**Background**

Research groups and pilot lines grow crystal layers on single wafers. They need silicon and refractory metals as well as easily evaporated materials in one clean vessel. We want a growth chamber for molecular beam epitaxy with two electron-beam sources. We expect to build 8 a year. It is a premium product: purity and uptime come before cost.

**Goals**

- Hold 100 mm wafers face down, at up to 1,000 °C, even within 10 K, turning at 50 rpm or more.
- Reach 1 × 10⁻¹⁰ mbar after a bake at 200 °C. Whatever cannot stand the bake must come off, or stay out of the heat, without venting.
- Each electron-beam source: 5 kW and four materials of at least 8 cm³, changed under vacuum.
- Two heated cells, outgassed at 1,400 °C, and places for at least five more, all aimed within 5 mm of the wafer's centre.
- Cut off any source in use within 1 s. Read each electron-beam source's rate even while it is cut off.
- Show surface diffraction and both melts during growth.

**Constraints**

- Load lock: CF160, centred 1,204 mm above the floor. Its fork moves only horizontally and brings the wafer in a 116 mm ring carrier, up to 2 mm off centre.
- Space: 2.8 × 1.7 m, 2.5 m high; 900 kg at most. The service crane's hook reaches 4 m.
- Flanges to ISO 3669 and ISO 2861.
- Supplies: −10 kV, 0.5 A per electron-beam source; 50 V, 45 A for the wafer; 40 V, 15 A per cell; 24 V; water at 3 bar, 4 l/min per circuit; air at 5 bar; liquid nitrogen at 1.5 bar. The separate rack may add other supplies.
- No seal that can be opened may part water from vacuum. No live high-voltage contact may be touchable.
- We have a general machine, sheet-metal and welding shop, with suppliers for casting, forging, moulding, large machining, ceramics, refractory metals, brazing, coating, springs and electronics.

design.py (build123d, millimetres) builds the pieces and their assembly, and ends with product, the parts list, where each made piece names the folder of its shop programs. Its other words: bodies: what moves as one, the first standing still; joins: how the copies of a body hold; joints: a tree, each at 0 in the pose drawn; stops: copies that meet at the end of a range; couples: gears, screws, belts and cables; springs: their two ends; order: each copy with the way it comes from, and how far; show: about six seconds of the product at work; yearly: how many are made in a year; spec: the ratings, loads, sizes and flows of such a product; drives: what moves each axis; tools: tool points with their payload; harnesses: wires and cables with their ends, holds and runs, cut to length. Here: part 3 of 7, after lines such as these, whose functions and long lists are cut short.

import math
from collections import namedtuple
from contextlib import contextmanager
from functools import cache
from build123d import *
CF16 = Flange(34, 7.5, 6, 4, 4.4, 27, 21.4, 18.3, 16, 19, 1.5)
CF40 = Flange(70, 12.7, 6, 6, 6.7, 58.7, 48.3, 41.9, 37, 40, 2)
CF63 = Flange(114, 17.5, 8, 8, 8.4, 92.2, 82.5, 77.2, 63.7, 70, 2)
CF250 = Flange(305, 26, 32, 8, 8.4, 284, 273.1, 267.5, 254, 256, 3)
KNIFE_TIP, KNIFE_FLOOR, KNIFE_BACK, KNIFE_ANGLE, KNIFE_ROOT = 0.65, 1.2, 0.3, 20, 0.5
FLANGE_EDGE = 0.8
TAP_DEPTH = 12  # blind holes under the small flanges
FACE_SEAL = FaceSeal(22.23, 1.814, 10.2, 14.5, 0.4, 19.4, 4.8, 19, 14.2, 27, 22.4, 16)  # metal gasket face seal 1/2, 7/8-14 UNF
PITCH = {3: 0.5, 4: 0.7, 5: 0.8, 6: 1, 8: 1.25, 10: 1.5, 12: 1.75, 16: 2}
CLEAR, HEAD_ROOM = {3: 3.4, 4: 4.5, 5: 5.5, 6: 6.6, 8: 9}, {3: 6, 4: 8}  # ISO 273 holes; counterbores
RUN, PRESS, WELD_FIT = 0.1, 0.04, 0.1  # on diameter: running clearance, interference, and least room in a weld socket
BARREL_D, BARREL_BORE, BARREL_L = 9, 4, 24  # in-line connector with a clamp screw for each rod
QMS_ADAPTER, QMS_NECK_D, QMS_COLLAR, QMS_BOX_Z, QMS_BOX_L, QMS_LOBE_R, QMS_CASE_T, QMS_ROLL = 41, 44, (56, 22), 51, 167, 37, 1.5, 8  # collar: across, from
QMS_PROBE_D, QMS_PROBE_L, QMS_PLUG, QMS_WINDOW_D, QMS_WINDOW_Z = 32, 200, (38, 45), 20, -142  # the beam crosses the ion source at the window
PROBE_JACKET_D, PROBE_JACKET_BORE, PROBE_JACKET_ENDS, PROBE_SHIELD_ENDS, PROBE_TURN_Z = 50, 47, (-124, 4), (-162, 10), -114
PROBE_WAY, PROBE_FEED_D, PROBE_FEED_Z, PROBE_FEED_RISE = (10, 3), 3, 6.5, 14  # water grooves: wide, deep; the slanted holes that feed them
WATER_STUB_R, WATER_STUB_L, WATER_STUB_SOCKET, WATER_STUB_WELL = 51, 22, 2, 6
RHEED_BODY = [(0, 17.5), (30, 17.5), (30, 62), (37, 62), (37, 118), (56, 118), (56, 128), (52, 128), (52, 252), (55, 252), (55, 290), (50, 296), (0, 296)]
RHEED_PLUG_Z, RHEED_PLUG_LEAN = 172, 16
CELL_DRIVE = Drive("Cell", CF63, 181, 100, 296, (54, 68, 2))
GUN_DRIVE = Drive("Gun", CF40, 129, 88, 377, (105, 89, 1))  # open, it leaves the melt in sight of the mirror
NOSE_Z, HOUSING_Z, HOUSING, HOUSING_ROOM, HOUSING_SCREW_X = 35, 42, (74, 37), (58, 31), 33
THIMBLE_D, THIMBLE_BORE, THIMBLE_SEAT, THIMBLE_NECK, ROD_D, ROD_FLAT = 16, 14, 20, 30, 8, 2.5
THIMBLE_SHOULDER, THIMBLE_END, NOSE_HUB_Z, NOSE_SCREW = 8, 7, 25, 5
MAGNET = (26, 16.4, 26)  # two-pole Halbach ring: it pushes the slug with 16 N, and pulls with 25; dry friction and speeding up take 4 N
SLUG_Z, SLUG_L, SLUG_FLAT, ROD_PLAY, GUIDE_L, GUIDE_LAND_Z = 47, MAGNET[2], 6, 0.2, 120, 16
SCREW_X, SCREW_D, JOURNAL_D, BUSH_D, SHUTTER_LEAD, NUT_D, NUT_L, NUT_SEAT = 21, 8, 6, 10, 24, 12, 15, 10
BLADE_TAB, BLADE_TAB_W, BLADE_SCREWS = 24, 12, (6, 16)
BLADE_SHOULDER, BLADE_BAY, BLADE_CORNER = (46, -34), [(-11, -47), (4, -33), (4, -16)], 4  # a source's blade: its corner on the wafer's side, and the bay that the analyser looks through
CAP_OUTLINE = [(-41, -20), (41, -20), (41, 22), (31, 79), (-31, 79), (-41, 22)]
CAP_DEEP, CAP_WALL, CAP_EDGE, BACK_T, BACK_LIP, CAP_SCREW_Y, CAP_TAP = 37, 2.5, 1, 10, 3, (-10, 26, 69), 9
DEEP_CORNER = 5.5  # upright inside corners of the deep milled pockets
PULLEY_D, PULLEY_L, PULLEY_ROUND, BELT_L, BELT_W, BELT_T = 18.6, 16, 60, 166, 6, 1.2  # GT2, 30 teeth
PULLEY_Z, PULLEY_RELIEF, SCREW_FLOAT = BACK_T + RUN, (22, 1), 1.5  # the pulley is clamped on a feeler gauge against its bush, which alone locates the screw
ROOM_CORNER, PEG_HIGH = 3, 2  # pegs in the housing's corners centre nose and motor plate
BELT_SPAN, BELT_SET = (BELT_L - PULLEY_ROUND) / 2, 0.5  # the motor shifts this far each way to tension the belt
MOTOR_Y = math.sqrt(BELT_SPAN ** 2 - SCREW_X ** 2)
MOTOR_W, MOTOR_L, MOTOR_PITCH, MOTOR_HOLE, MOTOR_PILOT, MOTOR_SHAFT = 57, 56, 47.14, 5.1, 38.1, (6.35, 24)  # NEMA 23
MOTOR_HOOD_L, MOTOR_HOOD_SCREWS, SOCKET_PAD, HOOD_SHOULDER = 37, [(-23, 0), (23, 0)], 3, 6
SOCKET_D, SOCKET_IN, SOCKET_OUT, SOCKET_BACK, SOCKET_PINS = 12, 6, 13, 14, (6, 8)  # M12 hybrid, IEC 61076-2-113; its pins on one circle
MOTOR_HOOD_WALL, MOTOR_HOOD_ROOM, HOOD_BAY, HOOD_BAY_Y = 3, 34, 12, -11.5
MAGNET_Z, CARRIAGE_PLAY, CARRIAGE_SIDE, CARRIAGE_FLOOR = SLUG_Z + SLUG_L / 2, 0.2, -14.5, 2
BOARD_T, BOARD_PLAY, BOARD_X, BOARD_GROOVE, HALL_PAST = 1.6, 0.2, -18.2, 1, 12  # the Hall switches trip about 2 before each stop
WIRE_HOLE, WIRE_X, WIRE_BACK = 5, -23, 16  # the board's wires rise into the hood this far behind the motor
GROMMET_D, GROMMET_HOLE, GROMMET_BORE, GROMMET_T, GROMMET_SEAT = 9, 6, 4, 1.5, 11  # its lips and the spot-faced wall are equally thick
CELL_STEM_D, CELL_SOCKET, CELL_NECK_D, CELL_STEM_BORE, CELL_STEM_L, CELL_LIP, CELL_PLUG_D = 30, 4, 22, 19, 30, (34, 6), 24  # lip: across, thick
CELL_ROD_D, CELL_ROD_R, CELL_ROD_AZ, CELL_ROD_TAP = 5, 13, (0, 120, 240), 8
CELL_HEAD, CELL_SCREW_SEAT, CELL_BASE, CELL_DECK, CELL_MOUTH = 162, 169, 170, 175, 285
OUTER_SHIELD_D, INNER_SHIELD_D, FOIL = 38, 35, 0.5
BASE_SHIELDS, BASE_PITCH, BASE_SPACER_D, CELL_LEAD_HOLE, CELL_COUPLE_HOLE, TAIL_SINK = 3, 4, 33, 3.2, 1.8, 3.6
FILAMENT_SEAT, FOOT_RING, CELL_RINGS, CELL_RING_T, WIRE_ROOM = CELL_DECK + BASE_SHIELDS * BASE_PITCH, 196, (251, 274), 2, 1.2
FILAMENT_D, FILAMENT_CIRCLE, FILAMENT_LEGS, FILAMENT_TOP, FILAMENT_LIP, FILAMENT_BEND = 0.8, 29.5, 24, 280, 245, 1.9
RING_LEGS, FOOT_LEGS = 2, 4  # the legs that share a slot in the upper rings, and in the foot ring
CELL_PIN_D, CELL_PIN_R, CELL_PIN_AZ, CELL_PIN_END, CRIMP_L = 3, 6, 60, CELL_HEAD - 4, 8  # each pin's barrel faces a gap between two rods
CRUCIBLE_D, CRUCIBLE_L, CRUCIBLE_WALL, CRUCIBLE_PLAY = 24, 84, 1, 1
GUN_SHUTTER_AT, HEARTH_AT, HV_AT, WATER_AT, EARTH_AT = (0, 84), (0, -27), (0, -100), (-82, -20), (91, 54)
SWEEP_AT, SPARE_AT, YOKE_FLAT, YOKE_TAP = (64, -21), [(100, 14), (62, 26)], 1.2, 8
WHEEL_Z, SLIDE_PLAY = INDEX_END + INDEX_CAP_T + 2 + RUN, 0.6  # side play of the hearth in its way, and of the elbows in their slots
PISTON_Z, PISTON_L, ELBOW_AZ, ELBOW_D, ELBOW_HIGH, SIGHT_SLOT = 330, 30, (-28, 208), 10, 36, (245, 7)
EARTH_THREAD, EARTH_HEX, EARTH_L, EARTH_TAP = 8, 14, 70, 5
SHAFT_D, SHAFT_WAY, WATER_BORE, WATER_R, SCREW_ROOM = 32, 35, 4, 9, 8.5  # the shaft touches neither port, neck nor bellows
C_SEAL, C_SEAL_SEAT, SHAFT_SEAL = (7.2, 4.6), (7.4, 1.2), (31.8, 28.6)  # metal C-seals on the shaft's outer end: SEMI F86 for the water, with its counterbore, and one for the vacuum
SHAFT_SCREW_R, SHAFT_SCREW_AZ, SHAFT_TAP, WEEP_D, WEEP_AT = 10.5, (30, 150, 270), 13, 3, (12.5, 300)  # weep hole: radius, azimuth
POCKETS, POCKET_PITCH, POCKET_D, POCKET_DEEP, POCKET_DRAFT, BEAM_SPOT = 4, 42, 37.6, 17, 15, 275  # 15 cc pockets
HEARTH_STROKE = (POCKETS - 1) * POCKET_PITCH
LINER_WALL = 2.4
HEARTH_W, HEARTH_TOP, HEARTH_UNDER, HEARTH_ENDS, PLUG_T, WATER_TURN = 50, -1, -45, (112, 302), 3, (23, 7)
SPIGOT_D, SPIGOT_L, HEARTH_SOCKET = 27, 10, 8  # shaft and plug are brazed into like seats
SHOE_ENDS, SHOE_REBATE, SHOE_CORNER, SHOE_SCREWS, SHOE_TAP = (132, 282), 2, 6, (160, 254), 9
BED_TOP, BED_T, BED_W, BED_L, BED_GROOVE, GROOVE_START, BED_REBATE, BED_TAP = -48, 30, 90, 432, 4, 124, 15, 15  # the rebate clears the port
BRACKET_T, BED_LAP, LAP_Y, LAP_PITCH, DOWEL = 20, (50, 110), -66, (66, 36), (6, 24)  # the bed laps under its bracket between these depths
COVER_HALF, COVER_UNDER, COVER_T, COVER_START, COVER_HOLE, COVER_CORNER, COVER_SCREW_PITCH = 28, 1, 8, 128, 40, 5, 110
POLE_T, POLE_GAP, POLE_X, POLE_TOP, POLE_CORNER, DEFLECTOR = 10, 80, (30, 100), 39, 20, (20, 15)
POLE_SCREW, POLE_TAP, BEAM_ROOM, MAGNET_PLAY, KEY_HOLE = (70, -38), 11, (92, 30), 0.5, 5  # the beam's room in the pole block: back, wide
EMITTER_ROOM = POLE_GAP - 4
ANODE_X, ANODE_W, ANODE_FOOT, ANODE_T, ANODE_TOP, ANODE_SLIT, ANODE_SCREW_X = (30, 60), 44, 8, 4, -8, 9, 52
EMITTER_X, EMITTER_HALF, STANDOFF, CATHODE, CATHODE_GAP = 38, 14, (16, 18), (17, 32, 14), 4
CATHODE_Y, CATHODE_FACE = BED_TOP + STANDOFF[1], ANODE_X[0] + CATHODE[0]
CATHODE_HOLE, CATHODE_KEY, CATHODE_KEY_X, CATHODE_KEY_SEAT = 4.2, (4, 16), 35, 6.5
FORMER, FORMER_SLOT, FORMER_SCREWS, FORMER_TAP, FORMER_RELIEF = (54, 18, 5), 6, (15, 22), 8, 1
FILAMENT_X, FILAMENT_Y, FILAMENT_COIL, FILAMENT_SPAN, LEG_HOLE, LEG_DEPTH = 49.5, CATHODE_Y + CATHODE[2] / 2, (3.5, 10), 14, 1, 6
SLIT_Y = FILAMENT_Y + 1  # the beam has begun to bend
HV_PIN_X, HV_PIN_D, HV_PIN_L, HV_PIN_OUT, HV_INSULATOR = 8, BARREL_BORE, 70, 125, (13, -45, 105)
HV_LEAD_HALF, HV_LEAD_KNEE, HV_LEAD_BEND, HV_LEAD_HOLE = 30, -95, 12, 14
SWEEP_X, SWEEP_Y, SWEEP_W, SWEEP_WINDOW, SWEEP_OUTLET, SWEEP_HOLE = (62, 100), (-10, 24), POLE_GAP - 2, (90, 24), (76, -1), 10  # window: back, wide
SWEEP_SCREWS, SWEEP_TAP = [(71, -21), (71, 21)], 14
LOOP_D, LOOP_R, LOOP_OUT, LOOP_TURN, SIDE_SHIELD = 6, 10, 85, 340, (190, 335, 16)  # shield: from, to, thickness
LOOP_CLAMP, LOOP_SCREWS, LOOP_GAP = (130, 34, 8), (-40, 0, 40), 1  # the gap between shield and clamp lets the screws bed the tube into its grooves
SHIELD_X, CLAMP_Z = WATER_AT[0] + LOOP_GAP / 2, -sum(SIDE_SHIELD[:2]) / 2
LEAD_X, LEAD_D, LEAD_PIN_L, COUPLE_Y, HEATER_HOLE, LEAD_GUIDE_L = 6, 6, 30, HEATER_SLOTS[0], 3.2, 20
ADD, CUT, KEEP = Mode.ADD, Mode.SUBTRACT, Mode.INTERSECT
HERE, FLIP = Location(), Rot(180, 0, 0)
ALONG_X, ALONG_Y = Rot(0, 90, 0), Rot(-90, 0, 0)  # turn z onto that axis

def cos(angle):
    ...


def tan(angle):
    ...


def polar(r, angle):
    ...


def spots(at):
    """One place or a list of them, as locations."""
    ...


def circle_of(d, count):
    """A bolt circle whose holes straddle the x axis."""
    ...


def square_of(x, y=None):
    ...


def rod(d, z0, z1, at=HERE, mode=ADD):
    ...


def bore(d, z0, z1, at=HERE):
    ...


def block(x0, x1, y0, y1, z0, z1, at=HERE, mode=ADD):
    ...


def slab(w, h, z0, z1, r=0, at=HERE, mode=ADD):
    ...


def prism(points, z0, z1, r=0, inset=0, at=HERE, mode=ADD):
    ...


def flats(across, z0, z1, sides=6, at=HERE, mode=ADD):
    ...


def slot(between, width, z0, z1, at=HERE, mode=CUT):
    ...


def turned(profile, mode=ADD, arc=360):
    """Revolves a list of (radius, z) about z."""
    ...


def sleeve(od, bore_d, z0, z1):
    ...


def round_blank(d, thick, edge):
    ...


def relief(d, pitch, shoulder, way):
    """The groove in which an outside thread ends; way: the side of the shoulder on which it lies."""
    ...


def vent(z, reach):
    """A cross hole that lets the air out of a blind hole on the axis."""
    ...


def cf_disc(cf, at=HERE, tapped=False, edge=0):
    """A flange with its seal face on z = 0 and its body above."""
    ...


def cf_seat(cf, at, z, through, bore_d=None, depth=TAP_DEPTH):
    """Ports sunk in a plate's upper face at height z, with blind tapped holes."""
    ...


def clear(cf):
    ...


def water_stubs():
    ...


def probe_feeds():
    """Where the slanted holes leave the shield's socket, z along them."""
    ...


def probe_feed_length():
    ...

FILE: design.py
def make_analyser_adapter():
    """The water passes from its stubs under the knife edge to the shield's grooves."""
    with BuildPart() as adapter:
        cf_disc(CF63)
        rod(QMS_NECK_D, CF63.thick, QMS_ADAPTER - CF40.thick)
        cf_disc(CF40, Pos(0, 0, QMS_ADAPTER) * FLIP, tapped=True)
        bore(clear(CF40), 0, QMS_ADAPTER)
        bore(PROBE_JACKET_D + WELD_FIT, 0, PROBE_JACKET_ENDS[1])
        bore(PROBE_JACKET_BORE, 0, PROBE_SHIELD_ENDS[1])
        bore(LOOP_D + WELD_FIT, -WATER_STUB_SOCKET, 0, water_stubs())
        bore(WATER_BORE, -WATER_STUB_WELL, 0, water_stubs())
        bore(PROBE_FEED_D, -1, probe_feed_length(), probe_feeds())
    return adapter.part


def make_water_stub():
    return sleeve(LOOP_D, WATER_BORE, -WATER_STUB_SOCKET, WATER_STUB_L)


def make_probe_shield():
    """Keeps the melt's heat and vapour off the probe; the water runs out along one groove, round the shield short of its window and back along the other."""
    (tip, root), (wide, deep), step_z = PROBE_SHIELD_ENDS, PROBE_WAY, PROBE_JACKET_ENDS[0]
    floor = PROBE_JACKET_BORE / 2 - deep
    with BuildPart() as shield:
        rod(PROBE_JACKET_D, tip, step_z)
        rod(PROBE_JACKET_BORE - WELD_FIT, step_z, root)
        add(sleeve(PROBE_JACKET_D, 2 * floor, PROBE_TURN_Z - wide / 2, PROBE_TURN_Z + wide / 2), mode=CUT)
        block(-wide / 2, wide / 2, floor, PROBE_JACKET_D, PROBE_TURN_Z, root, [HERE, Rot(0, 0, 180)], CUT)
        bore(clear(CF40), tip, root)
        bore(QMS_WINDOW_D, -PROBE_JACKET_D, PROBE_JACKET_D, Pos(0, 0, QMS_WINDOW_Z) * ALONG_Y)
    return shield.part


def make_probe_jacket():
    return sleeve(PROBE_JACKET_D, PROBE_JACKET_BORE, *PROBE_JACKET_ENDS)


def make_flux_analyser_probe():
    with BuildPart() as probe:
        cf_disc(CF40)
        rod(QMS_PROBE_D, -QMS_PROBE_L, KNIFE_FLOOR)
        rod(QMS_PLUG[0], CF40.thick, QMS_PLUG[1])
        bore(QMS_WINDOW_D, -QMS_PROBE_D, QMS_PROBE_D, Pos(0, 0, QMS_WINDOW_Z - QMS_ADAPTER) * ALONG_Y)
    return probe.part


def analyser_box(inset, mode=ADD):
    """A triangle with three round lobes."""
    prism([polar(3 * QMS_LOBE_R, 90 + 120 * k) for k in range(3)], QMS_BOX_Z, QMS_BOX_Z + QMS_BOX_L, QMS_LOBE_R - inset, inset, mode=mode)


def make_flux_analyser():
    """The radio-frequency head, which is pulled off its probe for a bake."""
    end = QMS_BOX_Z + QMS_BOX_L
    with BuildPart() as head:
        rod(*QMS_COLLAR, QMS_BOX_Z)
        bore(QMS_PLUG[0], 0, QMS_PLUG[1])
        analyser_box(QMS_CASE_T)
        slab(56, 10, end, end + 6, 3, (-3, 11))  # sockets
        slab(28, 10, end, end + 8, 2, (-31, -2))
        rod(16, end, end + 8, [(40, -2), (-7, -40)])
        rod(11, end, end + 6, [(40, -33), (-45, 10)])
    return head.part


def make_flux_analyser_case():
    with BuildPart() as case:
        analyser_box(0)
        analyser_box(QMS_CASE_T, CUT)
    return case.part


def make_diffraction_gun():
    with BuildPart() as gun:
        cf_disc(CF63)
        turned(RHEED_BODY)
        rod(24, -90, KNIFE_FLOOR)
        pumping = Pos(0, 0, 200) * Rot(0, 0, -20) * Rot(90, 0, 0)
        rod(CF40.od, 30, 70, pumping)
        flats(10, 70, 74, at=[pumping * p for p in circle_of(CF40.circle, CF40.bolts)])
        add(Pos(0, 0, RHEED_PLUG_Z) * Rot(-90 - RHEED_PLUG_LEAN, 0, 0) * diffraction_plug())
    return gun.part


def diffraction_plug():
    with BuildPart() as plug:
        turned([(0, 40), (22, 40), (22, 130), (26, 150), (26, 188), (0, 188)])
        with BuildLine(Plane.YZ) as boot:  # the cable's moulded boot
            ThreePointArc((0, 180), (-22, 228), (-18, 276))
        with BuildSketch(Plane(boot.line @ 0, z_dir=boot.line % 0)):
            Circle(10)
        sweep()
    return plug.part


def make_gas_analyser():
    with BuildPart() as head:
        cf_disc(CF40)
        rod(30, -52, KNIFE_FLOOR)
        rod(38, CF40.thick, 100)
        slab(96, 58, 100, 375, 5)
    return head.part


def face_seal_nut():
    """Face seal 1/2 female, its bead on z = 0."""
    seal = FACE_SEAL
    flats(seal.nut, -seal.female, seal.nut_l - seal.female)
    bore(seal.thread, -seal.female, 0)
    rod(12.7, 0, 12)
    bore(seal.bore, 0, 12)


def make_vent_valve():
    with BuildPart() as valve:
        face_seal_nut()
        flats(24, 12, 38)
        rod(14, 0, 22, Pos(0, 0, 28) * ALONG_X)
        rod(6.35, 38, 82)
        bore(4, 40, 82)
    return valve.part


def make_burst_disc():
    """Lets the gas out if the vent line overfills the vessel, or the cryoshroud leaks into it."""
    with BuildPart() as disc:
        face_seal_nut()
        rod(32, 12, 40)
        bore(8, -16, 16, [Pos(0, 0, 31) * Rot(0, 0, az) * ALONG_X for az in (0, 90)])
        bore(24, 20, 37)
    return disc.part


def make_pirani_gauge():
    with BuildPart() as gauge:
        face_seal_nut()
        rod(22, 12, 50)
        slab(36, 36, 50, 100, 5)
        rod(8, 100, 110)  # M8 socket
    return gauge.part


def make_ion_gauge():
    with BuildPart() as gauge:
        cf_disc(CF40)
        rod(26, -50, KNIFE_FLOOR)
        rod(34, CF40.thick, 45)
        slab(58, 58, 45, 120, 8)
    return gauge.part


# ======== Linear shutter drives
def thimble_flange(drive):
    with BuildPart() as flange:
        cf_disc(drive.flange, edge=FLANGE_EDGE)
        rod(THIMBLE_NECK, drive.flange.thick, NOSE_HUB_Z)
        bore(THIMBLE_D, 0, NOSE_HUB_Z)
        bore(THIMBLE_SEAT, THIMBLE_SHOULDER, NOSE_HUB_Z)
    return flange.part


def make_cell_thimble_flange():
    return thimble_flange(CELL_DRIVE)


def make_gun_thimble_flange():
    return thimble_flange(GUN_DRIVE)


def thimble_floor(drive):
    return SLUG_Z + SLUG_L + drive.stroke


def thimble(drive):
    """The vacuum wall: a blind tube, welded into its flange, through which the magnet draws the rod."""
    with BuildPart() as tube:
        rod(THIMBLE_D - RUN, KNIFE_FLOOR, thimble_floor(drive) + THIMBLE_END)
        rod(THIMBLE_SEAT - RUN / 2, THIMBLE_SHOULDER, HOUSING_Z)
        bore(THIMBLE_BORE, 0, thimble_floor(drive))
    return tube.part


def make_cell_thimble():
    return thimble(CELL_DRIVE)


def make_gun_thimble():
    return thimble(GUN_DRIVE)


def rod_tip(drive):
    return drive.blade[1] - drive.reach


def blade_screws(drive):
    return [Pos(0, -ROD_FLAT - drive.blade[2], rod_tip(drive) + s) * Rot(90, 0, 0) for s in BLADE_SCREWS]


def shutter_rod(drive):
    with BuildPart() as stem:
        rod(ROD_D - ROD_PLAY, rod_tip(drive), SLUG_Z)
        rod(THIMBLE_BORE - 2 * ROD_PLAY, SLUG_Z, SLUG_Z + SLUG_L)
        block(-ROD_D, ROD_D, SLUG_FLAT, ROD_D, SLUG_Z, SLUG_Z + SLUG_L, [HERE, Rot(0, 0, 180)], CUT)  # two poles keep the blade level, and vent the tube
        block(-ROD_D, ROD_D, -ROD_D, -ROD_FLAT, rod_tip(drive), rod_tip(drive) + BLADE_TAB, mode=CUT)
        bore(3, -2 * ROD_D, 0, blade_screws(drive))
    return stem.part


def make_cell_shutter_rod():
    return shutter_rod(CELL_DRIVE)


def make_gun_shutter_rod():
    return shutter_rod(GUN_DRIVE)


def make_cell_shutter_plate():
    (wide, long, thick), tab = CELL_DRIVE.blade, BLADE_TAB_W / 2
    with BuildPart() as blade:
        slab(wide, long, 0, thick, 14, (0, -long / 2))
        prism([(-20, -5), (20, -5), (tab, BLADE_TAB - 1), (-tab, BLADE_TAB - 1)], 0, thick)
        bore(CLEAR[3], 0, thick, [(0, s) for s in BLADE_SCREWS])
    return blade.part


def make_gun_shutter_plate():
    """Shut, it hides the whole pocket from the wafer and none of it from the analyser; the wing beyond the bay balances it on its rod."""
    (wide, long, thick), tab, right = GUN_DRIVE.blade, BLADE_TAB_W / 2, BLADE_SHOULDER[0]
    with BuildPart() as blade:
        prism([(-tab, 0), (-tab, BLADE_TAB - 1), (tab, BLADE_TAB - 1), (tab, 6), BLADE_SHOULDER, (right, -long), (right - wide, -long), (right - wide, BLADE_BAY[0][1]), *BLADE_BAY], 0, thick, BLADE_CORNER)
        bore(CLEAR[3], 0, thick, [(0, s) for s in BLADE_SCREWS])
    return blade.part


def make_rod_guide():
    """Pressed into the thimble's mouth; it is long, so that the overhanging rod bears lightly on it."""
    tip, land, pilot = SLUG_Z - GUIDE_L, (THIMBLE_BORE + PRESS) / 2, (THIMBLE_BORE - RUN / 2) / 2
    with BuildPart() as guide:
        turned([(0, tip), (pilot, tip), (pilot, -2), (land, 0), (land, GUIDE_LAND_Z), (pilot, GUIDE_LAND_Z + 2), (pilot, SLUG_Z), (0, SLUG_Z)])
        chamfer(guide.edges().sort_by(Axis.Z)[-1], 0.5)
        bore(ROD_D, tip, SLUG_Z)
        block(SLUG_FLAT, ROD_D, -ROD_D, ROD_D, tip, SLUG_Z, mode=CUT)  # the thimble is pumped past this flat
    return guide.part


def housing_screws():
    return [Pos(s * HOUSING_SCREW_X, 0) for s in (-1, 1)]


def housing_pegs(z0, z1):
    rod(2 * (ROOM_CORNER - RUN), z0, z1, square_of(*(side - 2 * ROOM_CORNER for side in HOUSING_ROOM)))


def nose_set_screw():
    return Pos(0, (THIMBLE_SEAT - RUN / 2) / 2 + 5, (NOSE_HUB_Z + NOSE_Z) / 2) * ALONG_Y


def make_drive_nose():
    with BuildPart() as plate:
        slab(HOUSING[0] + 2, HOUSING[1] + 2, NOSE_Z, HOUSING_Z, 3)
        rod(THIMBLE_NECK, NOSE_HUB_Z, NOSE_Z)  # the hub carries the overhanging drive
        housing_pegs(HOUSING_Z, HOUSING_Z + PEG_HIGH)
        bore(THIMBLE_SEAT, NOSE_HUB_Z, HOUSING_Z)
        bore(BUSH_D, NOSE_Z, HOUSING_Z, (SCREW_X, 0))
        bore(CLEAR[4], NOSE_Z, HOUSING_Z, housing_screws())
        bore(NOSE_SCREW, -7, 1, nose_set_screw())
    return plate.part


def wire_outlet(drive):
    """The grommet's seat, where the board's wires leave the housing; z outward."""
    return Pos(WIRE_X, HOUSING_ROOM[1] / 2 + GROMMET_T, drive.housing - MOTOR_L - WIRE_BACK) * ALONG_Y


def drive_housing(drive):
    wide, high = HOUSING
    with BuildPart() as housing:
        slab(wide, high, 0, drive.housing, 2)
        slab(*HOUSING_ROOM, 0, drive.housing, ROOM_CORNER, mode=CUT)
        slab(1.5, 1.6, 0, drive.housing, at=square_of(wide - 18, high), mode=CUT)
        slab(BOARD_T + BOARD_PLAY, HOUSING_ROOM[1] + 2 * BOARD_GROOVE, 0, drive.housing, at=(BOARD_X + BOARD_T / 2, 0), mode=CUT)
        bore(GROMMET_HOLE, -2 * GROMMET_T, 0, wire_outlet(drive))
        bore(GROMMET_SEAT, 0, high, wire_outlet(drive))
        for z in (0, drive.housing - TAP_DEPTH):
            bore(4, z, z + TAP_DEPTH, housing_screws())
    return housing.part


def make_cell_drive_housing():
    return drive_housing(CELL_DRIVE)


def make_gun_drive_housing():
    return drive_housing(GUN_DRIVE)


def position_board(drive):
    """Slides into the housing's grooves, x along them; its two Hall switches see the ring magnet at the ends of the stroke."""
    with BuildPart() as board:
        slab(drive.housing - BOARD_PLAY, HOUSING_ROOM[1] + 2 * BOARD_GROOVE - BOARD_PLAY, 0, BOARD_T, 1, (drive.housing / 2, 0))
    return board.part


def make_cell_position_board():
    return position_board(CELL_DRIVE)


def make_gun_position_board():
    return position_board(GUN_DRIVE)


def make_magnet_carriage():
    right, high = HOUSING_ROOM[0] / 2 - CARRIAGE_PLAY, CARRIAGE_FLOOR + MAGNET[2]
    with BuildPart() as carriage:
        slab(right - CARRIAGE_SIDE, HOUSING_ROOM[1] - 2 * CARRIAGE_PLAY, 0, high, 4, ((right + CARRIAGE_SIDE) / 2, 0))
        bore(THIMBLE_D, 0, high)
        bore(MAGNET[0] + RUN, CARRIAGE_FLOOR, high)
        bore(SCREW_D + 1, 0, high, (SCREW_X, 0))
        bore(NUT_D, high - NUT_L, high, (SCREW_X, 0))
    return carriage.part


def make_ring_magnet():
    return sleeve(*MAGNET[:2], 0, MAGNET[2])


def make_lead_nut():
    return sleeve(NUT_D + 2 * PRESS, SCREW_D + RUN, 0, NUT_L)


def make_shutter_screw(drive):
    back = HOUSING_Z + drive.housing
    with BuildPart() as screw:
        rod(JOURNAL_D, NOSE_Z + 1, back + PULLEY_Z + PULLEY_L)
        rod(SCREW_D, HOUSING_Z + 2 + SCREW_FLOAT, back - 2)
    return screw.part


def cap_screws():
    (wide, knee), (narrow, top) = CAP_OUTLINE[2:4]
    lean = math.degrees(math.atan2(wide - narrow, top - knee))
    return [Pos(side * wide, knee, (BACK_T + BACK_LIP) / 2) * Rot(0, 0, side * lean * (y > knee)) * Pos(0, y - knee) * Rot(0, 90 * side, 0) for side in (-1, 1) for y in CAP_SCREW_Y]


def make_motor_plate():
    with BuildPart() as plate:
        prism(CAP_OUTLINE, 0, BACK_LIP, 3)
        prism(CAP_OUTLINE, BACK_LIP, BACK_T, DEEP_CORNER, CAP_WALL + RUN)
        bore(MOTOR_PILOT + 2 * BELT_SET, 0, BACK_T, (0, MOTOR_Y))
        bore(4, 0, BACK_T, [Pos(0, MOTOR_Y) * p for p in square_of(MOTOR_PITCH)])
        housing_pegs(-PEG_HIGH, 0)
        bore(BUSH_D, 0, BACK_T, (SCREW_X, 0))
        bore(PULLEY_RELIEF[0], BACK_T - PULLEY_RELIEF[1], BACK_T, (SCREW_X, 0))
        bore(CLEAR[4], 0, BACK_T, housing_screws())
        bore(HEAD_ROOM[4], BACK_T - 4, BACK_T, housing_screws())
        bore(3, -CAP_TAP, 0, cap_screws())
    return plate.part


def make_belt_cap():
    with BuildPart() as cap:
        prism(CAP_OUTLINE, BACK_LIP, BACK_LIP + CAP_DEEP, 3)
        chamfer(cap.faces().sort_by(Axis.Z)[-1].edges(), CAP_EDGE)
        prism(CAP_OUTLINE, BACK_LIP, BACK_LIP + CAP_DEEP - CAP_WALL, DEEP_CORNER, CAP_WALL, mode=CUT)
        bore(CLEAR[3], -4, 0, cap_screws())
    return cap.part


def make_shutter_motor():
    with BuildPart() as motor:
        slab(MOTOR_W, MOTOR_W, -MOTOR_L, 0, 3)
        slab(19, 19, -MOTOR_L, -5, 4, square_of(MOTOR_W), CUT)
        rod(MOTOR_PILOT, 0, 1.6)
        bore(MOTOR_HOLE, -5, 0, square_of(MOTOR_PITCH))
        bore(3, -MOTOR_L, 6 - MOTOR_L, MOTOR_HOOD_SCREWS)
        bore(MOTOR_SHAFT[0] + RUN, -20, 2)
    return motor.part


def hood_fixings(length, screws_at, socket):
    bore(CLEAR[3], 0, length, screws_at)
    bore(HEAD_ROOM[3], MOTOR_HOOD_WALL, length, screws_at)
    bore(SOCKET_D, -SOCKET_IN - 4, 0, socket)


def shutter_socket():
    return Pos(0, MOTOR_W / 2 + SOCKET_PAD, MOTOR_HOOD_L - SOCKET_BACK) * ALONG_Y


def shutter_inlet():
    """Where the board's wires enter the hood, z outward."""
    return Pos(-WIRE_X, -MOTOR_W / 2, WIRE_BACK) * Rot(90, 0, 0)


def make_shutter_motor_hood():
    """Stands on the motor's back, and carries the socket for its leads and the position board's."""
    inside, deep = MOTOR_W - 2 * MOTOR_HOOD_WALL, MOTOR_HOOD_L - MOTOR_HOOD_WALL
    side, top = MOTOR_W / 2, MOTOR_W / 2 + SOCKET_PAD
    half = [(side, -side), (side, top - HOOD_SHOULDER), (side - HOOD_SHOULDER, top)]
    with BuildPart() as hood:
        prism(half + [(-x, y) for x, y in half[::-1]], 0, MOTOR_HOOD_L, 3)
        slab(MOTOR_HOOD_ROOM, inside, 0, deep, DEEP_CORNER, mode=CUT)
        slab(inside / 2, HOOD_BAY, 0, deep, DEEP_CORNER, (inside / 4, HOOD_BAY_Y), CUT)
        bore(WIRE_HOLE, -MOTOR_W / 2 - HOOD_BAY_Y, 0, shutter_inlet())
        hood_fixings(MOTOR_HOOD_L, MOTOR_HOOD_SCREWS, shutter_socket())
    return hood.part


def make_motor_socket():
    with BuildPart() as socket:
        rod(SOCKET_D, -SOCKET_IN, SOCKET_OUT)
        flats(14, 0, 2.5)
        bore(8.5, 5, SOCKET_OUT)
        rod(1, 5, SOCKET_OUT - 2, circle_of(*SOCKET_PINS))
    return socket.part


def make_shutter_motor_shaft():
    with BuildPart() as shaft:
        rod(MOTOR_SHAFT[0], -20, MOTOR_SHAFT[1])
    return shaft.part


def make_pulley(shaft):  # without its teeth and clamp screw
    with BuildPart() as pulley:
        rod(PULLEY_D, 0, PULLEY_L)
        for z in (PULLEY_L - BELT_W - 3, PULLEY_L - 1):
            rod(PULLEY_D + 4, z, z + 1)
        bore(shaft, 0, PULLEY_L)
    return pulley.part


def make_belt():  # without its teeth
    with BuildPart() as belt:
        slot(BELT_SPAN, PULLEY_D + 2 * BELT_T, 0, BELT_W, (BELT_SPAN / 2, 0), ADD)
        slot(BELT_SPAN, PULLEY_D, 0, BELT_W, (BELT_SPAN / 2, 0))
    return belt.part

# ======== Effusion cell
def filament_legs():
    return [polar(FILAMENT_CIRCLE / 2, (k + 0.5) * 360 / FILAMENT_LEGS) for k in range(FILAMENT_LEGS)]


def cell_pins():
    return [polar(CELL_PIN_R, s * CELL_PIN_AZ) for s in (1, -1)]


def cell_rods():
    return [polar(CELL_ROD_R, az) for az in CELL_ROD_AZ]


def make_cell_flange():
    with BuildPart() as flange:
        cf_disc(CF63, edge=FLANGE_EDGE)
        bore(CELL_PLUG_D + WELD_FIT, 0, CF63.thick)
        bore(CELL_STEM_D, 0, CELL_SOCKET)
    return flange.part


def make_cell_stem():
    """The last stainless steel toward the furnace."""
    across, thick = CELL_LIP
    with BuildPart() as stem:
        rod(CELL_STEM_D - WELD_FIT, 0, CELL_SOCKET)
        rod(CELL_NECK_D, -CELL_STEM_L, 0)
        rod(across, -CELL_STEM_L, thick - CELL_STEM_L)
        bore(CELL_STEM_BORE, -CELL_STEM_L, CELL_SOCKET)
        bore(3, -CELL_STEM_L, thick - CELL_STEM_L, cell_rods())
    return stem.part


def make_cell_rod():
    """Three carry the furnace; they check the flow of heat, and leave the terminals open."""
    high = CELL_HEAD - CELL_STEM_L
    with BuildPart() as post:
        rod(3, -CELL_LIP[1], 0)
        relief(3, PITCH[3], 0, -1)
        rod(CELL_ROD_D, 0, high)
        bore(3, high - CELL_ROD_TAP, high)
        vent(high - CELL_ROD_TAP + 1, CELL_ROD_D)
    return post.part


def make_cell_head():
    with BuildPart() as head:
        rod(OUTER_SHIELD_D - 2 * FOIL, -CELL_BASE, -CELL_HEAD)
        rod(INNER_SHIELD_D - 2 * FOIL, -CELL_DECK, -CELL_BASE)
        bore(CELL_LEAD_HOLE, -CELL_DECK, -CELL_HEAD, [*cell_pins(), *cell_rods(), (0, 0)])
        bore(HEAD_ROOM[3], -CELL_DECK, -CELL_SCREW_SEAT, cell_rods())
    return head.part


def make_cell_feedthrough():
    with BuildPart() as plug:
        rod(CELL_PLUG_D, 6, 55)
        rod(34, 55, 85)
        bore(28, 72, 85)
        rod(CELL_PIN_D, -CELL_PIN_END, 6, cell_pins())
        bore(FILAMENT_D, -CELL_PIN_END, CRIMP_L - CELL_PIN_END, cell_pins())
        rod(1.5, CRUCIBLE_L - CELL_MOUTH + 0.5, 6)  # thermocouple
        rod(2, 72, 82, circle_of(14, 4))
    return plug.part


def make_outer_shield():
    return sleeve(OUTER_SHIELD_D, OUTER_SHIELD_D - 2 * FOIL, -CELL_MOUTH - CRUCIBLE_WALL, -CELL_HEAD)


def make_shield_cap():
    """Closes the shields at the mouth, and holds the crucible's lip down."""
    return sleeve(OUTER_SHIELD_D, CRUCIBLE_D + 6, -FOIL, 0)


def make_inner_shield():
    return sleeve(INNER_SHIELD_D, INNER_SHIELD_D - 2 * FOIL, -CELL_MOUTH, -CELL_BASE)


def make_base_shield():
    """A stack of them keeps the heat of the crucible's bottom from the head."""
    with BuildPart() as shield:
        rod(INNER_SHIELD_D - 2 * FOIL - 3 * RUN, 0, FOIL)
        bore(CELL_LEAD_HOLE, 0, FOIL, [*cell_pins(), (0, 0)])
    return shield.part


def make_base_spacer():
    return sleeve(BASE_SPACER_D, BASE_SPACER_D - 2 * FOIL, FOIL, BASE_PITCH)


def make_lead_sleeve():
    """Stands on a pin, and takes the filament's tail through head and base shields."""
    return sleeve(CELL_PIN_D, WIRE_ROOM, 0, FILAMENT_SEAT - CELL_PIN_END)


def make_filament_seat():
    """The filament stands on it; the holes are countersunk for the bends of its tails."""
    with BuildPart() as seat:
        rod(INNER_SHIELD_D - 2 * FOIL, -CELL_RING_T, 0)
        bore(WIRE_ROOM, -CELL_RING_T, 0, cell_pins())
        with Locations(*[(*at, TAIL_SINK / 4 - CELL_RING_T) for at in cell_pins()]):
            Cone(TAIL_SINK / 2, 0, TAIL_SINK / 2, mode=CUT)
        bore(CELL_COUPLE_HOLE, -CELL_RING_T, 0)
    return seat.part


def hairpin_slots(legs):
    """From each leg to the next, with a web after so many legs."""
    pitch = 360 / FILAMENT_LEGS
    return [Rot(0, 0, k * pitch) * Pos(FILAMENT_CIRCLE / 2 * cos(pitch / 2), 0) * Rot(0, 0, 90) for k in range(FILAMENT_LEGS) if k % legs]


def slotted_ring(legs):
    """Slides over the hairpins of the finished cage, from the mouth."""
    half = CELL_RING_T / 2
    with BuildPart() as ring:
        add(sleeve(INNER_SHIELD_D - 2 * FOIL, CRUCIBLE_D + CRUCIBLE_PLAY, -half, half))
        slot(math.dist(*filament_legs()[:2]), WIRE_ROOM, -half, half, hairpin_slots(legs))
    return ring.part


def make_filament_ring():
    return slotted_ring(RING_LEGS)


def make_foot_ring():
    """It also passes the short hairpins."""
    return slotted_ring(FOOT_LEGS)


def filament_path():
    """One wire, bent up and down into a cage; a short hairpin in each long one doubles the heat at the lip, where drops would gather."""
    low, high, tail = FILAMENT_SEAT + CELL_RING_T + FILAMENT_D / 2, FILAMENT_TOP, CRIMP_L - CELL_PIN_END
    first, last = cell_pins()
    points = [(*first, tail), (*first, -low)]
    for k, leg in enumerate(filament_legs()):
        foot = FILAMENT_LIP if k % 4 in (1, 2) else low
        points += [(*leg, -z) for z in ((high, foot) if k % 2 else (foot, high))]
    return points + [(*last, -low), (*last, tail)]


def make_cell_filament():
    points = filament_path()
    with BuildPart() as wire:
        with BuildLine():
            FilletPolyline(*points, radius=FILAMENT_BEND)
        with BuildSketch(Plane(points[0])):
            Circle(FILAMENT_D / 2)
        sweep()
    return wire.part


def make_crucible():
    with BuildPart() as crucible:
        rod(CRUCIBLE_D, 0, CRUCIBLE_L)
        fillet(crucible.edges().sort_by(Axis.Z)[-1], 5)
        offset(amount=-CRUCIBLE_WALL, openings=crucible.faces().sort_by(Axis.Z)[0])
        add(sleeve(OUTER_SHIELD_D - 3 * FOIL, CRUCIBLE_D - 2 * CRUCIBLE_WALL, -CRUCIBLE_WALL, 0))
    return crucible.part


# ======== Electron-beam source
def yoke_flats():
    """On the flange's rim, tapped for the lifting yoke."""
    return [Rot(0, 0, az) * Pos(CF250.od / 2 - YOKE_FLAT, 0, CF250.thick / 2) * ALONG_X for az in (0, 90, 180)]


def make_gun_flange():
    with BuildPart() as flange:
        cf_disc(CF250, edge=FLANGE_EDGE)
        cf_seat(CF40, [GUN_SHUTTER_AT, HEARTH_AT, HV_AT, WATER_AT], CF250.thick, CF250.thick)
        cf_seat(CF16, [SWEEP_AT, *SPARE_AT], CF250.thick, CF250.thick)
        bore(EARTH_THREAD, CF250.thick - TAP_DEPTH, CF250.thick, EARTH_AT)
        slab(40, 60, 0, 5, at=yoke_flats(), mode=CUT)
        bore(6, -YOKE_TAP, 0, yoke_flats())
    return flange.part


def level(y, depth=BEAM_SPOT):
    """A place at that height and depth in the source: z up, y away from the flange."""
    return Pos(0, y, -depth) * ALONG_Y


def cover_screws(y):
    return [level(y, -CLAMP_Z) * Pos(SHIELD_X + SIDE_SHIELD[2] / 2, s * COVER_SCREW_PITCH / 2) for s in (-1, 1)]


def groove_ends():
    """The far one is the hearth's inner stop."""
    return GROOVE_START, SHOE_ENDS[1] + HEARTH_STROKE


def on_lap(y, places):
    """Where bed and bracket are screwed or dowelled together; z up."""
    return [level(y, sum(BED_LAP) / 2) * p for p in places]


def lap_screws(y):
    return on_lap(y, square_of(*LAP_PITCH))


def lap_dowels(y):
    return on_lap(y, [Pos(s * LAP_PITCH[0] / 2, 0) for s in (-1, 1)])


def make_bed_bracket():
    """Welded to the flange; only then are its seat and dowel holes cut, true to the hearth's port."""
    under = BED_TOP - BRACKET_T
    with BuildPart() as bracket:
        block(-BED_W / 2, BED_W / 2, under, BED_TOP, 1 - BED_LAP[1], KNIFE_FLOOR)
        block(-BED_W, BED_W, under, LAP_Y, -BED_LAP[1], 1 - BED_LAP[0], mode=CUT)
        bore(8, 0, BRACKET_T, lap_screws(under))
        bore(DOWEL[0], 0, BRACKET_T, lap_dowels(under))
    return bracket.part


def make_bed_dowel():
    return round_blank(*DOWEL, 0.6)


def make_gun_bed():
    """The hearth's way; it leads the heat of emitter, poles and coils to the water in the side shield."""
    (start, end), (near, far), under = groove_ends(), ANODE_X, BED_TOP - BED_T
    with BuildPart() as bed:
        block(-BED_W / 2, BED_W / 2, under, BED_TOP, -BED_L, -BED_LAP[0])
        block(SHIELD_X, POLE_X[1], under, BED_TOP, -SIDE_SHIELD[1], -SIDE_SHIELD[0])
        fillet([edge for edge in bed.edges().filter_by(Axis.Y) if edge.is_interior], 2 * DEEP_CORNER)
        block(-BED_W, BED_W, LAP_Y, BED_TOP, -BED_LAP[1], 0, mode=CUT)
        block(POLE_X[1] - BED_REBATE, POLE_X[1], under, under + BED_REBATE, -BED_L, 0, mode=CUT)
        slab(HEARTH_W, end - start, -BED_GROOVE, 0, DEEP_CORNER, level(BED_TOP, (start + end) / 2), CUT)
        slab(far - near + RUN, EMITTER_ROOM, -ANODE_FOOT, 0, DEEP_CORNER, level(BED_TOP) * Pos((near + far) / 2, 0), CUT)
        bore(HV_LEAD_HOLE, 0, BED_T, [level(under) * Pos(EMITTER_X, s * HV_LEAD_HALF) for s in (-1, 1)])
        bore(CLEAR[4], 0, BED_T, [level(under) * p for p in (Pos(ANODE_SCREW_X, 0), *standoffs())])  # two of them vent the standoffs' screws
        bore(CLEAR[6], 0, BED_T, [level(under) * p for p in spots(SWEEP_SCREWS)])
        bore(6, -BED_TAP, 0, cover_screws(BED_TOP))
        bore(CLEAR[8], 0, BED_T, lap_screws(under))
        bore(DOWEL[0], 0, BED_T, lap_dowels(under))
    return bed.part


def make_hearth_cover():
    """Screwed onto the water-cooled side shield; it covers the idle pockets, and its wing roofs the emitter. The origin is over the beam's spot."""
    near, far, (start, end), wing = COVER_START - BEAM_SPOT, BED_L - BEAM_SPOT, (z - BEAM_SPOT for z in SIDE_SHIELD[:2]), EMITTER_ROOM / 2
    with BuildPart() as cover:
        prism([(-COVER_HALF, near), (COVER_HALF, near), (COVER_HALF, -wing), (ANODE_X[1], -wing), (ANODE_X[1], wing), (COVER_HALF, wing), (COVER_HALF, far),
               (-COVER_HALF, far), (-COVER_HALF, end), (SHIELD_X, end), (SHIELD_X, start), (-COVER_HALF, start)], 0, COVER_T, COVER_CORNER)
        turned([(0, 0), (COVER_HOLE / 2, 0), (COVER_HOLE / 2, COVER_T / 2), ((COVER_HOLE + COVER_T) / 2, COVER_T), (0, COVER_T)], CUT)
        bore(CLEAR[6], 0, COVER_T, [level(0).inverse() * p for p in cover_screws(0)])
    return cover.part


def standoffs():
    return [Pos(EMITTER_X, s * EMITTER_HALF) for s in (-1, 1)]


def facing_anode(x, y=FILAMENT_Y):
    """In the emitter, whose origin is on the bed under the beam's spot: z along the beam, x along the filament, y up."""
    return Pos(x, 0, y - BED_TOP) * ALONG_X * Rot(0, 0, 90)


def make_anode():
    """An earthed angle that carries the whole emitter, which is so set on the bench and lifts out as one; the beam leaves through its slit."""
    near, far = ANODE_X
    with BuildPart() as anode:
        block(near, far, -ANODE_W / 2, ANODE_W / 2, -ANODE_FOOT, 0)
        block(far - ANODE_T, far, -ANODE_W / 2, ANODE_W / 2, 0, ANODE_TOP - BED_TOP)
        slot(FILAMENT_SPAN, ANODE_SLIT, -ANODE_T, 0, facing_anode(far, SLIT_Y))
        bore(CLEAR[4], -ANODE_FOOT, 0, standoffs())
        bore(HEAD_ROOM[4], -ANODE_FOOT, -3, standoffs())
        bore(4, -ANODE_FOOT, 0, (ANODE_SCREW_X, 0))
    return anode.part


def make_pole_plate():
    with BuildPart() as pole:
        block(*POLE_X, BED_TOP, POLE_TOP, 0, POLE_T)
        chamfer(pole.edges().filter_by(Axis.Z).group_by(Axis.Y)[-1].sort_by(Axis.X)[-1], POLE_CORNER)
        bore(CLEAR[6], 0, POLE_T, POLE_SCREW)
        bore(SWEEP_HOLE, 0, POLE_T, SWEEP_OUTLET)
    return pole.part


def pole_screws(lift=0):
    """On the pole block's two ends, z outward."""
    x, y = POLE_SCREW
    return [Pos(x, 0, y - BED_TOP) * Rot(s * 90, 0, 0) * Pos(0, 0, POLE_GAP / 2 + lift) for s in (-1, 1)]


def key_holes():
    """In the pole block's back, for the key at the leads' set screws; z outward."""
    return [facing_anode(POLE_X[1]) * Pos(s * HV_LEAD_HALF, 0) for s in (-1, 1)]


def make_pole_block():
    """Cools the poles, which are screwed to its ends, and the coils, which stand on it; it roofs the magnet. The origin is the emitter's."""
    (near, far), (back, wide), high = SWEEP_X, BEAM_ROOM, SWEEP_Y[0] - BED_TOP
    with BuildPart() as body:
        block(near, far, -POLE_GAP / 2, POLE_GAP / 2, 0, high)
        slab(2 * (back - near), wide, 0, high, DEEP_CORNER, (near, 0), CUT)
        block(far - DEFLECTOR[0] - MAGNET_PLAY, far, -POLE_GAP, POLE_GAP, 0, DEFLECTOR[1] + MAGNET_PLAY, mode=CUT)
        bore(CLEAR[6], 0, high, SWEEP_SCREWS)
        bore(6, -POLE_TAP, 0, pole_screws())
        bore(KEY_HOLE, near - far, 0, key_holes())
    return body.part


def make_deflection_magnet():
    with BuildPart() as magnet:
        block(-DEFLECTOR[0], 0, 0, DEFLECTOR[1], -POLE_GAP / 2, POLE_GAP / 2)
    return magnet.part


def make_side_shield():
    """The cooling loop lies in its two grooves, and takes the heat of cover and bed from it."""
    start, end, thick = SIDE_SHIELD
    with BuildPart() as shield:
        block(0, thick, BED_TOP, COVER_UNDER, -end, -start)
        bore(LOOP_D, -end, -start, [(-LOOP_GAP / 2, WATER_AT[1] + s * LOOP_R) for s in (-1, 1)])
        bore(6, 0, thick, [Pos(0, WATER_AT[1], CLAMP_Z + z) * ALONG_X for z in LOOP_SCREWS])
        bore(CLEAR[6], 0, COVER_UNDER - BED_TOP, [Pos(-SHIELD_X, 0) * p for p in cover_screws(BED_TOP)])
    return shield.part


def make_loop_clamp():
    """Presses the loop into the shield; with it off, the loop draws out on its flange, and the gasket can be changed."""
    long, wide, thick = LOOP_CLAMP
    with BuildPart() as clamp:
        slab(long, wide, 0, thick, 3)
        bore(LOOP_D, -long, long, [Pos(0, s * LOOP_R, -LOOP_GAP / 2) * ALONG_X for s in (-1, 1)])
        bore(CLEAR[6], 0, thick, [(x, 0) for x in LOOP_SCREWS])
    return clamp.part


def make_cooling_loop():
    turn, out = -LOOP_TURN, CF250.thick + LOOP_OUT
    with BuildPart() as loop:
        with BuildLine(Plane.YZ):
            Line((LOOP_R, out), (LOOP_R, turn))
            ThreePointArc((LOOP_R, turn), (0, turn - LOOP_R), (-LOOP_R, turn))
            Line((-LOOP_R, turn), (-LOOP_R, out))
        with BuildSketch(Plane((0, LOOP_R, out))):
            Circle(LOOP_D / 2)
            Circle(LOOP_D / 2 - 1, mode=CUT)
        sweep()
    return loop.part


def make_water_flange():
    with BuildPart() as flange:
        cf_disc(CF40, edge=FLANGE_EDGE)
        bore(LOOP_D + WELD_FIT, 0, CF40.thick, [(0, -LOOP_R), (0, LOOP_R)])
    return flange.part


def make_water_union():
    with BuildPart() as union:
        rod(10, -14, 28)
        for z0, z1 in ((-14, -2), (4, 10), (16, 28)):
            flats(13, z0, z1)
        bore(LOOP_D, -14, 0)
        bore(LOOP_D - 2, 0, 14)
        bore(LOOP_D, 14, 28)
    return union.part


def make_emitter_standoff():
    across, high = STANDOFF
    with BuildPart() as standoff:
        rod(across, 0, high)
        bore(4, 0, 6.5)
        bore(4, high - 6.5, high)
    return standoff.part


def leg_screw(side):
    """The top of the set screw that bears on a filament's leg."""
    return Pos(CATHODE_FACE - LEG_DEPTH / 2, side * FILAMENT_SPAN / 2, FILAMENT_Y - BED_TOP + FILAMENT_D / 2 + 6)


def lead_screw_seat(side):
    """The top of the set screw that bears on a lead."""
    return facing_anode(EMITTER_X + HV_PIN_D / 2 + 8) * Pos(side * HV_LEAD_HALF, 0)


def former_screws():
    return [Pos(x, 0) for x in FORMER_SCREWS]


def key_seat(side):
    """In the face that looks at the other block, z outward."""
    return Pos(CATHODE_KEY_X, side * CATHODE_GAP / 2, FILAMENT_Y - BED_TOP) * Rot(side * 90, 0, 0)


def cathode_block(side):
    """Clamps one leg of the filament and its lead; a ceramic key keeps it in line with the other block."""
    (deep, long, high), under, face = CATHODE, STANDOFF[1], facing_anode(CATHODE_FACE)
    with BuildPart() as cathode:
        block(CATHODE_FACE - deep, CATHODE_FACE, side * CATHODE_GAP / 2, side * (CATHODE_GAP / 2 + long), under, under + high)
        fillet(cathode.edges().filter_by(Axis.Z), 1)
        bore(CATHODE_HOLE, under, under + high, (EMITTER_X, side * EMITTER_HALF))
        bore(CATHODE_KEY[0], -CATHODE_KEY_SEAT, 0, key_seat(side))
        bore(HV_PIN_D + RUN, under, under + high, (EMITTER_X + RUN / 2, side * HV_LEAD_HALF))
        bore(4, EMITTER_X - CATHODE_FACE, 0, face * Pos(side * HV_LEAD_HALF, 0))
        bore(LEG_HOLE, -LEG_DEPTH - 1, 0, face * Pos(side * FILAMENT_SPAN / 2, (LEG_HOLE - FILAMENT_D) / 2))
        bore(3, -high, high, leg_screw(side))
        if side > 0:
            bore(3, -FORMER_TAP, 0, [face * p for p in former_screws()])
    return cathode.part


def make_cathode_block():
    return cathode_block(-1)


def make_former_block():
    return cathode_block(1)


def make_cathode_key():
    across, long = CATHODE_KEY
    return round_blank(across - RUN / 2, long, 0.3)


def make_beam_former():
    """At the cathode's potential round the filament, it focuses the electrons into the anode's slit; it stands clear of one block, so as not to short the filament."""
    long, high, thick = FORMER
    with BuildPart() as former:
        slab(long, high, 0, thick, 3)
        slot(FILAMENT_SPAN, FORMER_SLOT, 0, thick)
        block(-long, 0, -high, high, 0, FORMER_RELIEF, mode=CUT)
        bore(HEATER_HOLE, 0, thick, former_screws())
        bore(HEAD_ROOM[3], thick - 3, thick, former_screws())
    return former.part


def hv_lead_path(side):
    """From a feedthrough pin, under the bed and up through it."""
    (x, y), z = (side * HV_PIN_X, HV_AT[1]), side * HV_LEAD_HALF - BEAM_SPOT
    return [(x, y, CF250.thick - HV_PIN_L), (x, y, z), (EMITTER_X, HV_LEAD_KNEE, z), (EMITTER_X, CATHODE_Y + CATHODE[2], z)]


def hv_lead(side):  # bare rod that grows as its block does
    points = hv_lead_path(side)
    with BuildPart() as lead:
        with BuildLine():
            FilletPolyline(*points, radius=HV_LEAD_BEND)
        with BuildSketch(Plane(points[0])):
            Circle(HV_PIN_D / 2)
        sweep()
    return lead.part


def make_short_hv_lead():
    return hv_lead(1)


def make_long_hv_lead():
    return hv_lead(-1)


def make_barrel_connector():  # its two clamp screws are drawn as their sockets
    with BuildPart() as barrel:
        add(sleeve(BARREL_D, BARREL_BORE, -BARREL_L / 2, BARREL_L / 2))
        flats(2, BARREL_BORE / 2 + 1, BARREL_D, at=[Pos(0, 0, s * BARREL_L / 4) * Rot(90, 0, 0) for s in (-1, 1)], mode=CUT)
    return barrel.part


def make_sweep_coil():
    """Air-cored coils in a U round the rising beam, between the poles; z = 0 lies on the pole block."""
    (near, far), (back, wide), high = SWEEP_X, SWEEP_WINDOW, SWEEP_Y[1] - SWEEP_Y[0]
    with BuildPart() as coil:
        block(near, far, -SWEEP_W / 2, SWEEP_W / 2, 0, high)
        block(near, back, -wide / 2, wide / 2, 0, high, mode=CUT)
        fillet(coil.edges().filter_by(Axis.Z), 2)
        bore(6, 0, SWEEP_TAP, SWEEP_SCREWS)
    return coil.part


def make_emitter_filament():  # its coil is drawn as a rod
    half, foot, (across, long) = FILAMENT_SPAN / 2, CATHODE_FACE - LEG_DEPTH - FILAMENT_X, FILAMENT_COIL
    points = [(-half, 0, foot), (-half, 0, 0), (half, 0, 0), (half, 0, foot)]
    with BuildPart() as filament:
        with BuildLine():
            FilletPolyline(*points, radius=FILAMENT_BEND)
        with BuildSketch(Plane(points[0])):
            Circle(FILAMENT_D / 2)
        sweep()
        rod(across, -long / 2, long / 2, ALONG_X)
    return filament.part


def water_ways():
    return [polar(WATER_R, az) for az in ELBOW_AZ]


def pocket_floors():
    """In the hearth, z up; the first lies under the beam."""
    return [Pos(0, HEARTH_TOP - HEARTH_AT[1] - POCKET_DEEP, k * POCKET_PITCH - BEAM_SPOT) * ALONG_Y for k in range(POCKETS)]


def shoe_screws(y):
    """Their heads look down."""
    return [level(y, z) * FLIP for z in SHOE_SCREWS]


def make_hearth():
    """On the shaft's axis, with z as in the port."""
    near, far = HEARTH_ENDS
    top, under = HEARTH_TOP - HEARTH_AT[1], HEARTH_UNDER - HEARTH_AT[1]
    with BuildPart() as hearth:
        block(-HEARTH_W / 2, HEARTH_W / 2, under, top, -far, -near)
        block(-HEARTH_W, HEARTH_W, under, under + SHOE_REBATE, -SHOE_ENDS[1] - RUN, -SHOE_ENDS[0], mode=CUT)
        with Locations(*[floor * Pos(0, 0, POCKET_DEEP / 2) for floor in pocket_floors()]):
            Cone(POCKET_D / 2 - POCKET_DEEP * tan(POCKET_DRAFT), POCKET_D / 2, POCKET_DEEP, mode=CUT)
        bore(4, -SHOE_TAP, 0, shoe_screws(under + SHOE_REBATE))
        bore(SPIGOT_D, -near - HEARTH_SOCKET, -near)
        bore(WATER_BORE, -far, -near, water_ways())
        bore(WATER_TURN[0], -far, WATER_TURN[1] - far)  # the water turns here, under the plug
        bore(SPIGOT_D, -far, PLUG_T - far)
    return hearth.part


def make_hearth_shoe():
    """Carries the hearth in the bed's groove, on a sputtered film of molybdenum disulphide; its sole lies on z = 0, and y is the depth in the port."""
    (near, far), thick = SHOE_ENDS, HEARTH_UNDER + SHOE_REBATE - BED_TOP + BED_GROOVE
    with BuildPart() as shoe:
        slab(HEARTH_W - SLIDE_PLAY, far - near, 0, thick, SHOE_CORNER, (0, (near + far) / 2))
        bore(CLEAR[4], 0, thick, [(0, z) for z in SHOE_SCREWS])
        bore(HEAD_ROOM[4], 0, thick / 2, [(0, z) for z in SHOE_SCREWS])
    return shoe.part


def make_water_seal():  # as squeezed, without its hollow
    return sleeve(*C_SEAL, -C_SEAL_SEAT[1], 0)


def make_shaft_seal():  # as squeezed, without its hollow
    return sleeve(*SHAFT_SEAL, -C_SEAL_SEAT[1], 0)


def make_hearth_liner():  # for a pocket of 15 cc
    """Keeps a molten metal off the cold copper; it is changed through the cover's hole."""
    top, wall = (POCKET_D - RUN) / 2, LINER_WALL
    with BuildPart() as liner:
        turned([(0, 0), (top - POCKET_DEEP * tan(POCKET_DRAFT), 0), (top, POCKET_DEEP), (top - wall, POCKET_DEEP), (top - wall - (POCKET_DEEP - wall) * tan(POCKET_DRAFT), wall), (0, wall)])
    return liner.part


def make_hearth_plug():
    with BuildPart() as plug:
        rod(SPIGOT_D - RUN, 0, PLUG_T)
    return plug.part


def shaft_screws():
    return [polar(SHAFT_SCREW_R, az) for az in SHAFT_SCREW_AZ]
